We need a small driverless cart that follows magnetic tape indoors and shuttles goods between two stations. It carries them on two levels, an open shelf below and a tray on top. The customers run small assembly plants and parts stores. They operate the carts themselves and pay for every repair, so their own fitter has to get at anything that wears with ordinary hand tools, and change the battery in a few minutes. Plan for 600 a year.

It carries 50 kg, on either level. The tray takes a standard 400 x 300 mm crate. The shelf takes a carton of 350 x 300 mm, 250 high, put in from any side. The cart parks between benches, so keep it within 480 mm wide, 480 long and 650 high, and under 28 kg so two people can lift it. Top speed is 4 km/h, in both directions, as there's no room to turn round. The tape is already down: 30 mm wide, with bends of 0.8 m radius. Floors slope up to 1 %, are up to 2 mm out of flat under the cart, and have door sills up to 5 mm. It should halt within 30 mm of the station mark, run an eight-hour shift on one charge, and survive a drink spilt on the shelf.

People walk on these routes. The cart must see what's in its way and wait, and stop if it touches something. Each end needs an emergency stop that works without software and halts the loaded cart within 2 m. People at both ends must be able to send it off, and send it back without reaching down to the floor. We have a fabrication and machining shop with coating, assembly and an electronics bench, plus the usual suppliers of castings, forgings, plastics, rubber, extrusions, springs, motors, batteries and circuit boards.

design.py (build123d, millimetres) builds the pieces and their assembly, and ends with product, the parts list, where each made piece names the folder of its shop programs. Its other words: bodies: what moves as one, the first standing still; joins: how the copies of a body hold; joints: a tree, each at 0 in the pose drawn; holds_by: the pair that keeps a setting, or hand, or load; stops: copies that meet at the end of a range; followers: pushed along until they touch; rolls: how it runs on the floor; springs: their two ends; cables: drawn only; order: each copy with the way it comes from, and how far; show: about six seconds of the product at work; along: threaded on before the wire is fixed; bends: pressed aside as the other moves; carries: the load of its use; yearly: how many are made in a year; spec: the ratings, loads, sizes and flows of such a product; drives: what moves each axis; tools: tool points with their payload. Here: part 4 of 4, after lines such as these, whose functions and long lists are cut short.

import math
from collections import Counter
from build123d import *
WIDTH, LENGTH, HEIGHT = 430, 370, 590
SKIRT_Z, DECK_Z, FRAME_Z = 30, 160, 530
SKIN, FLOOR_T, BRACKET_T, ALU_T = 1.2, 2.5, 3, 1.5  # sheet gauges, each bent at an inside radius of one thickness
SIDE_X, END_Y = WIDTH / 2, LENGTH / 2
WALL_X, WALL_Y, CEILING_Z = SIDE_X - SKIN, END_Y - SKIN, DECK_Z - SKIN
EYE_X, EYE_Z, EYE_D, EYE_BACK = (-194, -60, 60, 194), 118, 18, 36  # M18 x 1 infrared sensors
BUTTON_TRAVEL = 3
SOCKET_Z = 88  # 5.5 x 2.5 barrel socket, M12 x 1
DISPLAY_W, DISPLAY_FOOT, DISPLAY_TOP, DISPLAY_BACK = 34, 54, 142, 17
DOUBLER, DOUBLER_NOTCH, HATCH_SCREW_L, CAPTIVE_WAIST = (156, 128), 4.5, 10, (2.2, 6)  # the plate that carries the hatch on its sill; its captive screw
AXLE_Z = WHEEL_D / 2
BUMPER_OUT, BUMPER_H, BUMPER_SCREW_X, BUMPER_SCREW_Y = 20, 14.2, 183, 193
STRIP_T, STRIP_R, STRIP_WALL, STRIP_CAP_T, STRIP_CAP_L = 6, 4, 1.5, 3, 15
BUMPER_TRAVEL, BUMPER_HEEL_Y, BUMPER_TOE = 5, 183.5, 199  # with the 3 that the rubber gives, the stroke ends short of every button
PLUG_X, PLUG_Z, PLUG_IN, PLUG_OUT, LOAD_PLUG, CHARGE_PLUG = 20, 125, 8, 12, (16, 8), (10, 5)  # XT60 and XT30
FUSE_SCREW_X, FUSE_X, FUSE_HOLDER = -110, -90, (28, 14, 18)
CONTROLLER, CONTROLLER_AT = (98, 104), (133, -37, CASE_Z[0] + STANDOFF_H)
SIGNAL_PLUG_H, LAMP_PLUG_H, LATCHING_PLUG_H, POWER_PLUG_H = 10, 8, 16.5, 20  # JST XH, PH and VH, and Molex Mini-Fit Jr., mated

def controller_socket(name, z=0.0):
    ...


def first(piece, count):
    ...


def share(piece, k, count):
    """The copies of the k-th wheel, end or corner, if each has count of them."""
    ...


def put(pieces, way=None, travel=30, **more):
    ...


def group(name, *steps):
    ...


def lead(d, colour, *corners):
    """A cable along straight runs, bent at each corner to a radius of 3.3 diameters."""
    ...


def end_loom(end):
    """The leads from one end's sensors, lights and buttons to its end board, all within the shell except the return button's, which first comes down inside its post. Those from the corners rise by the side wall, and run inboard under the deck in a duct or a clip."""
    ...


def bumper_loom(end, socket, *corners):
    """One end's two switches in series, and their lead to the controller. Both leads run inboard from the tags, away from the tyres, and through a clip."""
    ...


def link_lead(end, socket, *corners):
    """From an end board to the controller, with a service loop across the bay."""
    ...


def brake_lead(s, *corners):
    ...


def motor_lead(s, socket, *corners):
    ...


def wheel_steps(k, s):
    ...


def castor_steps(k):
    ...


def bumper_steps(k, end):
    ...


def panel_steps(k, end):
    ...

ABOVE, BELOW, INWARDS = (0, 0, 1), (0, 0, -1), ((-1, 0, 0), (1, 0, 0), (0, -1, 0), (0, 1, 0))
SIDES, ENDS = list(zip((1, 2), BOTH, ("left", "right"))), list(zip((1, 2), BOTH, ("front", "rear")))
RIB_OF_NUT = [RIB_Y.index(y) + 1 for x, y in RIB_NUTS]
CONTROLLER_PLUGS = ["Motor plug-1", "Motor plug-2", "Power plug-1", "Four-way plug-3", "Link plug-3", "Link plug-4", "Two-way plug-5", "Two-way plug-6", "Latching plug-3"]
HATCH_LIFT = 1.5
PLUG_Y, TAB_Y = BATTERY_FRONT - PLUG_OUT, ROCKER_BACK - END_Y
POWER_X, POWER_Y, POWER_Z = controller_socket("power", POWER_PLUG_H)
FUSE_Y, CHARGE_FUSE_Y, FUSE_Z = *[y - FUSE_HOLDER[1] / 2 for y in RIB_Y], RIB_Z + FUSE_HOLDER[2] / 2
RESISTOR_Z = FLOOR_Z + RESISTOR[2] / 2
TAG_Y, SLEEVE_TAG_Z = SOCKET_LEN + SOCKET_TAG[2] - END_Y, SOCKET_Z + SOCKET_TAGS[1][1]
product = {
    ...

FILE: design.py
    # Rails
    #   Battery, 22.4 V, 15 A: pack, XT60 plug, main fuse, main switch, power plug of the controller; the return runs straight to the pack.
    #   These leads are 2.5 mm2, and each forks to two pins of the power plug; drawn unforked
    #   Charging, 25.2 V, 5 A: panel socket, 7.5 A fuse, XT30 plug, the pack's protection board.
    #   Bridges, 22.4 V, 13.4 A at the peak: from the battery rail through two relays in series, with nothing across either. Before they pull in, 330 ohm charges the capacitors from the stop loop's end.
    #   Either relay alone takes the drives' power away and puts the brake on, and the open loop disables the bridges through two gates as well.
    #   At every station the controller pulls in each relay alone and reads the bridges' voltage; it doesn't go on if a contact has stuck.
    #   Brake, 2.8 A, 21 W at 4 km/h: from the bridges through either relay's rest contact, the 50 W resistor and a transistor, which lets go 2 to 3 s after switch-off, so that the cart can be pushed freely.
    #   Auxiliary, 22.4 V, 0.4 A: from the battery rail through a 1.1 A resettable fuse, to the links, the stop loop and the converters.
    #   5 V, 0.5 A: a converter on the controller and one on each end board. 3.3 V, 0.1 A: a regulator on the controller.
    # Loads
    #   Each hub motor, 2.8 A rated and 6.7 A peak: three half bridges; its three Hall sensors: pulled-up inputs; both by the eight-core cable through the axle.
    #   Each end board: one ten-core link with the auxiliary rail, I2C and its alert line, the tape sensor's serial pair and the stop loop.
    #   Infrared sensors: the end board's four-channel converter; start and return buttons: its input expander; by a lead each. Lights and sounder: a transistor each on that expander. Tape sensor: a serial port of the controller.
    #   Stop loop, 35 mA, which feeds both relays' coils: each bumper's two switches by a lead to the controller, then the stop buttons by the end boards and links. The controller reads it after each bumper and at its end.
    #   Display with radio: a serial port and 5 V, by a four-core lead.
    # A lead of several cores is drawn as one, to the middle of its terminals
    # Only the two links and the leads of display, main switch and charging socket run from shell to chassis. Each has a service loop, so that the shell lifts 160 with them plugged in.
    "cables": [
        lead(3.4, "red", (-PLUG_X - 4, PLUG_Y, PLUG_Z), (-PLUG_X - 4, -78, PLUG_Z), (FUSE_X + 7, -78, 95), (FUSE_X + 7, -78, FUSE_Z), (FUSE_X + 7, FUSE_Y, FUSE_Z)),
        lead(3.4, "red", (FUSE_X - 7, FUSE_Y, FUSE_Z), (FUSE_X - 7, -62, FUSE_Z), (FUSE_X - 7, -62, 125), (-74, -82, 125), (-74, -110, 125), (-74, -110, 70), (-74, -136, 70), (-8, -136, 70), (0, -136, EYE_Z + 6), (0, TAB_Y, EYE_Z + 6)),
        lead(3.4, "red", (0, TAB_Y, EYE_Z - 6), (0, -144, EYE_Z - 6), (16, -138, 46), (74, -138, 46), (74, -110, 46), (74, -110, 122), (POWER_X, POWER_Y - 2, 122), (POWER_X, POWER_Y - 2, POWER_Z)),
        lead(3.4, "black", (4 - PLUG_X, PLUG_Y, PLUG_Z), (4 - PLUG_X, -84, PLUG_Z), (POWER_X, POWER_Y + 2, PLUG_Z + 4), (POWER_X, POWER_Y + 2, POWER_Z)),
        lead(2.4, "red", (0, TAG_Y, SOCKET_Z), (0, -128, SOCKET_Z), (-60, -128, SOCKET_Z), (-60, -86, SOCKET_Z), (-120, -82, SOCKET_Z), (-120, -15, SOCKET_Z), (FUSE_X - 7, -15, 76), (FUSE_X - 7, -15, FUSE_Z), (FUSE_X - 7, CHARGE_FUSE_Y, FUSE_Z)),
        lead(2.4, "red", (FUSE_X + 7, CHARGE_FUSE_Y, FUSE_Z), (FUSE_X + 7, -15, FUSE_Z), (FUSE_X + 7, -15, 106), (-76, -68, 106), (PLUG_X - 2.5, -75, 106), (PLUG_X - 2.5, -75, PLUG_Z), (PLUG_X - 2.5, PLUG_Y, PLUG_Z)),
        lead(2.4, "black", (0, TAG_Y, SLEEVE_TAG_Z), (0, -124, SLEEVE_TAG_Z), (62, -124, SLEEVE_TAG_Z), (62, -94, SLEEVE_TAG_Z), (PLUG_X + 2.5, -75, 100), (PLUG_X + 2.5, -75, PLUG_Z), (PLUG_X + 2.5, PLUG_Y, PLUG_Z)),
        motor_lead(-1, "left motor", (-74, 68, AXLE_Z), (78, 68, AXLE_Z), (78, 20, 122), (*controller_socket("left motor")[:2], 122)),
        motor_lead(1, "right motor", (74, 72, AXLE_Z + 12), (76, 46, 114), (POWER_X, 28, 114), (*controller_socket("right motor")[:2], 114)),
        brake_lead(-1, (-50, -72, RESISTOR_Z), (76, -72, RESISTOR_Z)), brake_lead(1, (50, -78, RESISTOR_Z + 6), (76, -69, RESISTOR_Z + 14)),
        link_lead(-1, "front link"), link_lead(1, "rear link", (controller_socket("rear link")[0], 62, 106)),
        lead(3, "black", (0, END_Y - DISPLAY_BACK, 95), (0, 138, 95), (-60, 138, 90), (-60, 92, 90), (68, 92, 90), (68, 92, 128), (CONTROLLER_AT[0] - 44, 70, 128), (*controller_socket("display")[:2], 128), controller_socket("display", SIGNAL_PLUG_H)),
        *bumper_loom(-1, "front bumper", (72, -60, 96), (78, -46, 96)), *bumper_loom(1, "rear bumper", (73, 55, 96), (76, controller_socket("rear bumper")[1], 96)),
        *end_loom(-1), *end_loom(1),
    ],
    # The threads of wheels, castors, bumpers, shell and frame get medium threadlocker.
    # The shell is wired complete on the bench, upside down. Its leads are plugged into the chassis from the empty battery bay while it hangs over it.
    # The battery lifts out by its handle, and opens the way to the fuses and the controller's plugs; for wheels and boards, four screws from below free the shell with frame and tray.
    "order": [
        put("Floor pan-1"),
        *[group(f"rib {k}", put(f"Cross rib-{k}"), put([f"Rib nut-{n}" for n, rib in enumerate(RIB_OF_NUT, 1) if rib == k], BELOW, 20)) for k in (1, 2)],
        group("cradle", put("Battery cradle-1"), put("@rib 1", BELOW), put("@rib 2", BELOW)), put("@cradle", ABOVE),
        put([*first("Bracket nut", 8), *first("Bridge nut", 8), *first("Guide nut", 8)], BELOW, 15), put(first("Floor clip", 4), ABOVE),
        *[step for k, s, name in SIDES for step in (wheel_steps(k, s), put(f"@wheel {k}", ABOVE, 60), put(share("Bracket screw", k, 4), ABOVE, 15), *castor_steps(k))],
        *[step for k, end, name in ENDS for step in bumper_steps(k, end)],
        put("Battery pad-1", ABOVE), put("Brake resistor-1", ABOVE), put(first("Resistor screw", 2), ABOVE),
        put(first("Fuse holder", 2), ABOVE), put(first("Holder screw", 2), ABOVE), put(["Main fuse-1", "Charge fuse-1"], ABOVE), put(first("Case post", 4), ABOVE),
        group("case", put("Controller case-1"), put(first("Case standoff", 4), BELOW, 15), put(first("Case nut", 4), (-1, 0, 0), 5)),
        put("@case", ABOVE), put(first("Post screw", 4), ABOVE),
        group("controller", put("Controller board-1"), put(CONTROLLER_PLUGS, ABOVE)), put("@controller", ABOVE, 90), put(first("Controller screw", 4), ABOVE),
        put("Controller cover-1", ABOVE, 90), put(first("Case screw", 4), (1, 0, 0), 10),
        group("shell", put("Base shell-1"), put(first("Deck nut", 6), BELOW, 10), put(first("Corner angle", 4), BELOW, 140), put(first("Deck rail", 2), BELOW, 140), put(first("Lead duct", 2), BELOW, 140),
              group("sill", put("Hatch sill-1"), put("Hatch nut-1", BELOW, 10)), put("@sill", BELOW, 140),
              *[step for k in (1, 2) for step in (group(f"ledge {k}", put(f"Side ledge-{k}"), put(share("Ledge nut", k, 2), ABOVE, 25)), put(f"@ledge {k}", BELOW, 45))],
              *[step for k in (1, 2) for step in (group(f"bearer {k}", put(f"Deck bearer-{k}"), put(share("Bearer standoff", k, 4), ABOVE, 15)), put(f"@bearer {k}", BELOW, 140))],
              put(first("Deck grommet", 2), ABOVE, 10), put(first("Deck clip", 2), BELOW, 140), put(first("Wall clip", 4), BELOW, 90), put("Hatch gasket-1", ABOVE, 10),
              put(["Main switch-1", "Main switch rocker-1"], (0, -1, 0)), put(["Charging socket-1", "Socket contacts-1"], (0, -1, 0)), put("Socket nut-1", (0, 1, 0), 20), put(["Display-1", "Power button-1"], (0, -1, 0), 10),
              *[step for k, end, name in ENDS for step in panel_steps(k, end)]),
        put("@shell", ABOVE, 160), put(first("Ledge screw", 4), BELOW),
        put("Battery-1", ABOVE, 120), put("Battery strap-1", in_place="threaded"),  # the strap opens on top, and stays threaded when the pack is changed
        put(["Load plug-1", "Charge plug-1"], path=[[0, -PLUG_IN - 1, 0], [0, 0, 60]]),
        group("hatch", put("Hatch-1"), put("Hatch doubler-1", BELOW, 10), put(first("Hatch tongue", 2), BELOW, 10)),
        put("@hatch", turn={"at": [-DOUBLER[0] / 2, 0, CEILING_Z - FLOOR_T], "axis": [0, -1, 0], "angle": HATCH_LIFT}, path=[[10, 0, 10 * math.tan(math.radians(HATCH_LIFT))], [0, 0, 40]]), put("Hatch seal-1", ABOVE, 10), put("Hatch screw-1", ABOVE, 15),
        group("frame", put("Cable post-1"), put(["Lower end rail-1", "Upper end rail-1"], (1, 0, 0)), put("Post-1", (1, 0, 0)),
              put([*first("Side channel", 2), *first("Upper side rail", 2), *first("Tray bar", 2)], (0, 1, 0)), put(["Cable post-2", "Post-2"], (0, 1, 0)), put(["Lower end rail-2", "Upper end rail-2"], (0, 1, 0)),
              *[put(share("Plate nut", k, 2), (0, end, 0), 15) for k, end, name in ENDS], *[put(f"Post grommet-{k}", (0, -end, 0), 10) for k, end, name in ENDS],
              *[put(f"Tray nut-{n}", way, 15) for n, way in enumerate(INWARDS, 1)]),
        put("@frame", ABOVE), put(first("Frame screw", 6), ABOVE),
        *[step for k, end, name in ENDS for step in (
            group(f"return {k}", put(f"Return plate-{k}"), put([f"Return button-{k}", f"Return button dome-{k}"], (0, end, 0), 55), put(f"Return button nut-{k}", (0, -end, 0), 30), put(f"Return switch-{k}", (0, -end, 0), 15)),
            put(f"@return {k}", (0, end, 0), 55), put(share("Plate screw", k, 2), (0, end, 0), 20))],
        put(first("Return connector", 2), ABOVE),
        group("tray", put("Tray-1"), put(first("Tray tab", 4), BELOW, 10)), put("@tray", ABOVE),
        *[put(f"Tray screw-{n}", path=[[25 * x, 25 * y, 0], [0, 0, -40], [-90 * x, -90 * y, 0]]) for n, (x, y, z) in enumerate(INWARDS, 1)],
    ],
    "show": [
        {"light": True, "move": {"front start button": BUTTON_TRAVEL}, "seconds": 0.4},
        {"move": {"front start button": 0, "roll": 600}, "seconds": 2},
        {"move": {"front return button": BUTTON_TRAVEL}, "seconds": 0.4},
        {"move": {"front return button": 0, "roll": 530, "left castor swivel": 180, "right castor swivel": -180}, "seconds": 0.8},
        {"move": {"roll": 0}, "seconds": 1.8},
        {"move": {"front bumper": BUMPER_TRAVEL}, "seconds": 0.3},
        {"move": {"front bumper": 0}, "seconds": 0.3},
    ],
    # The load is the payload when it stands in the middle of the deck.
    "spec": {"size": [WIDTH, LENGTH + 2 * (BUMPER_OUT + STRIP_T), HEIGHT], "grams": 25700, "volts": 22.4, "loads": [{"on": "Hatch-1", "newtons": 490, "way": [0, 0, -1], "at": [0, 0, DECK_Z]}]},
}
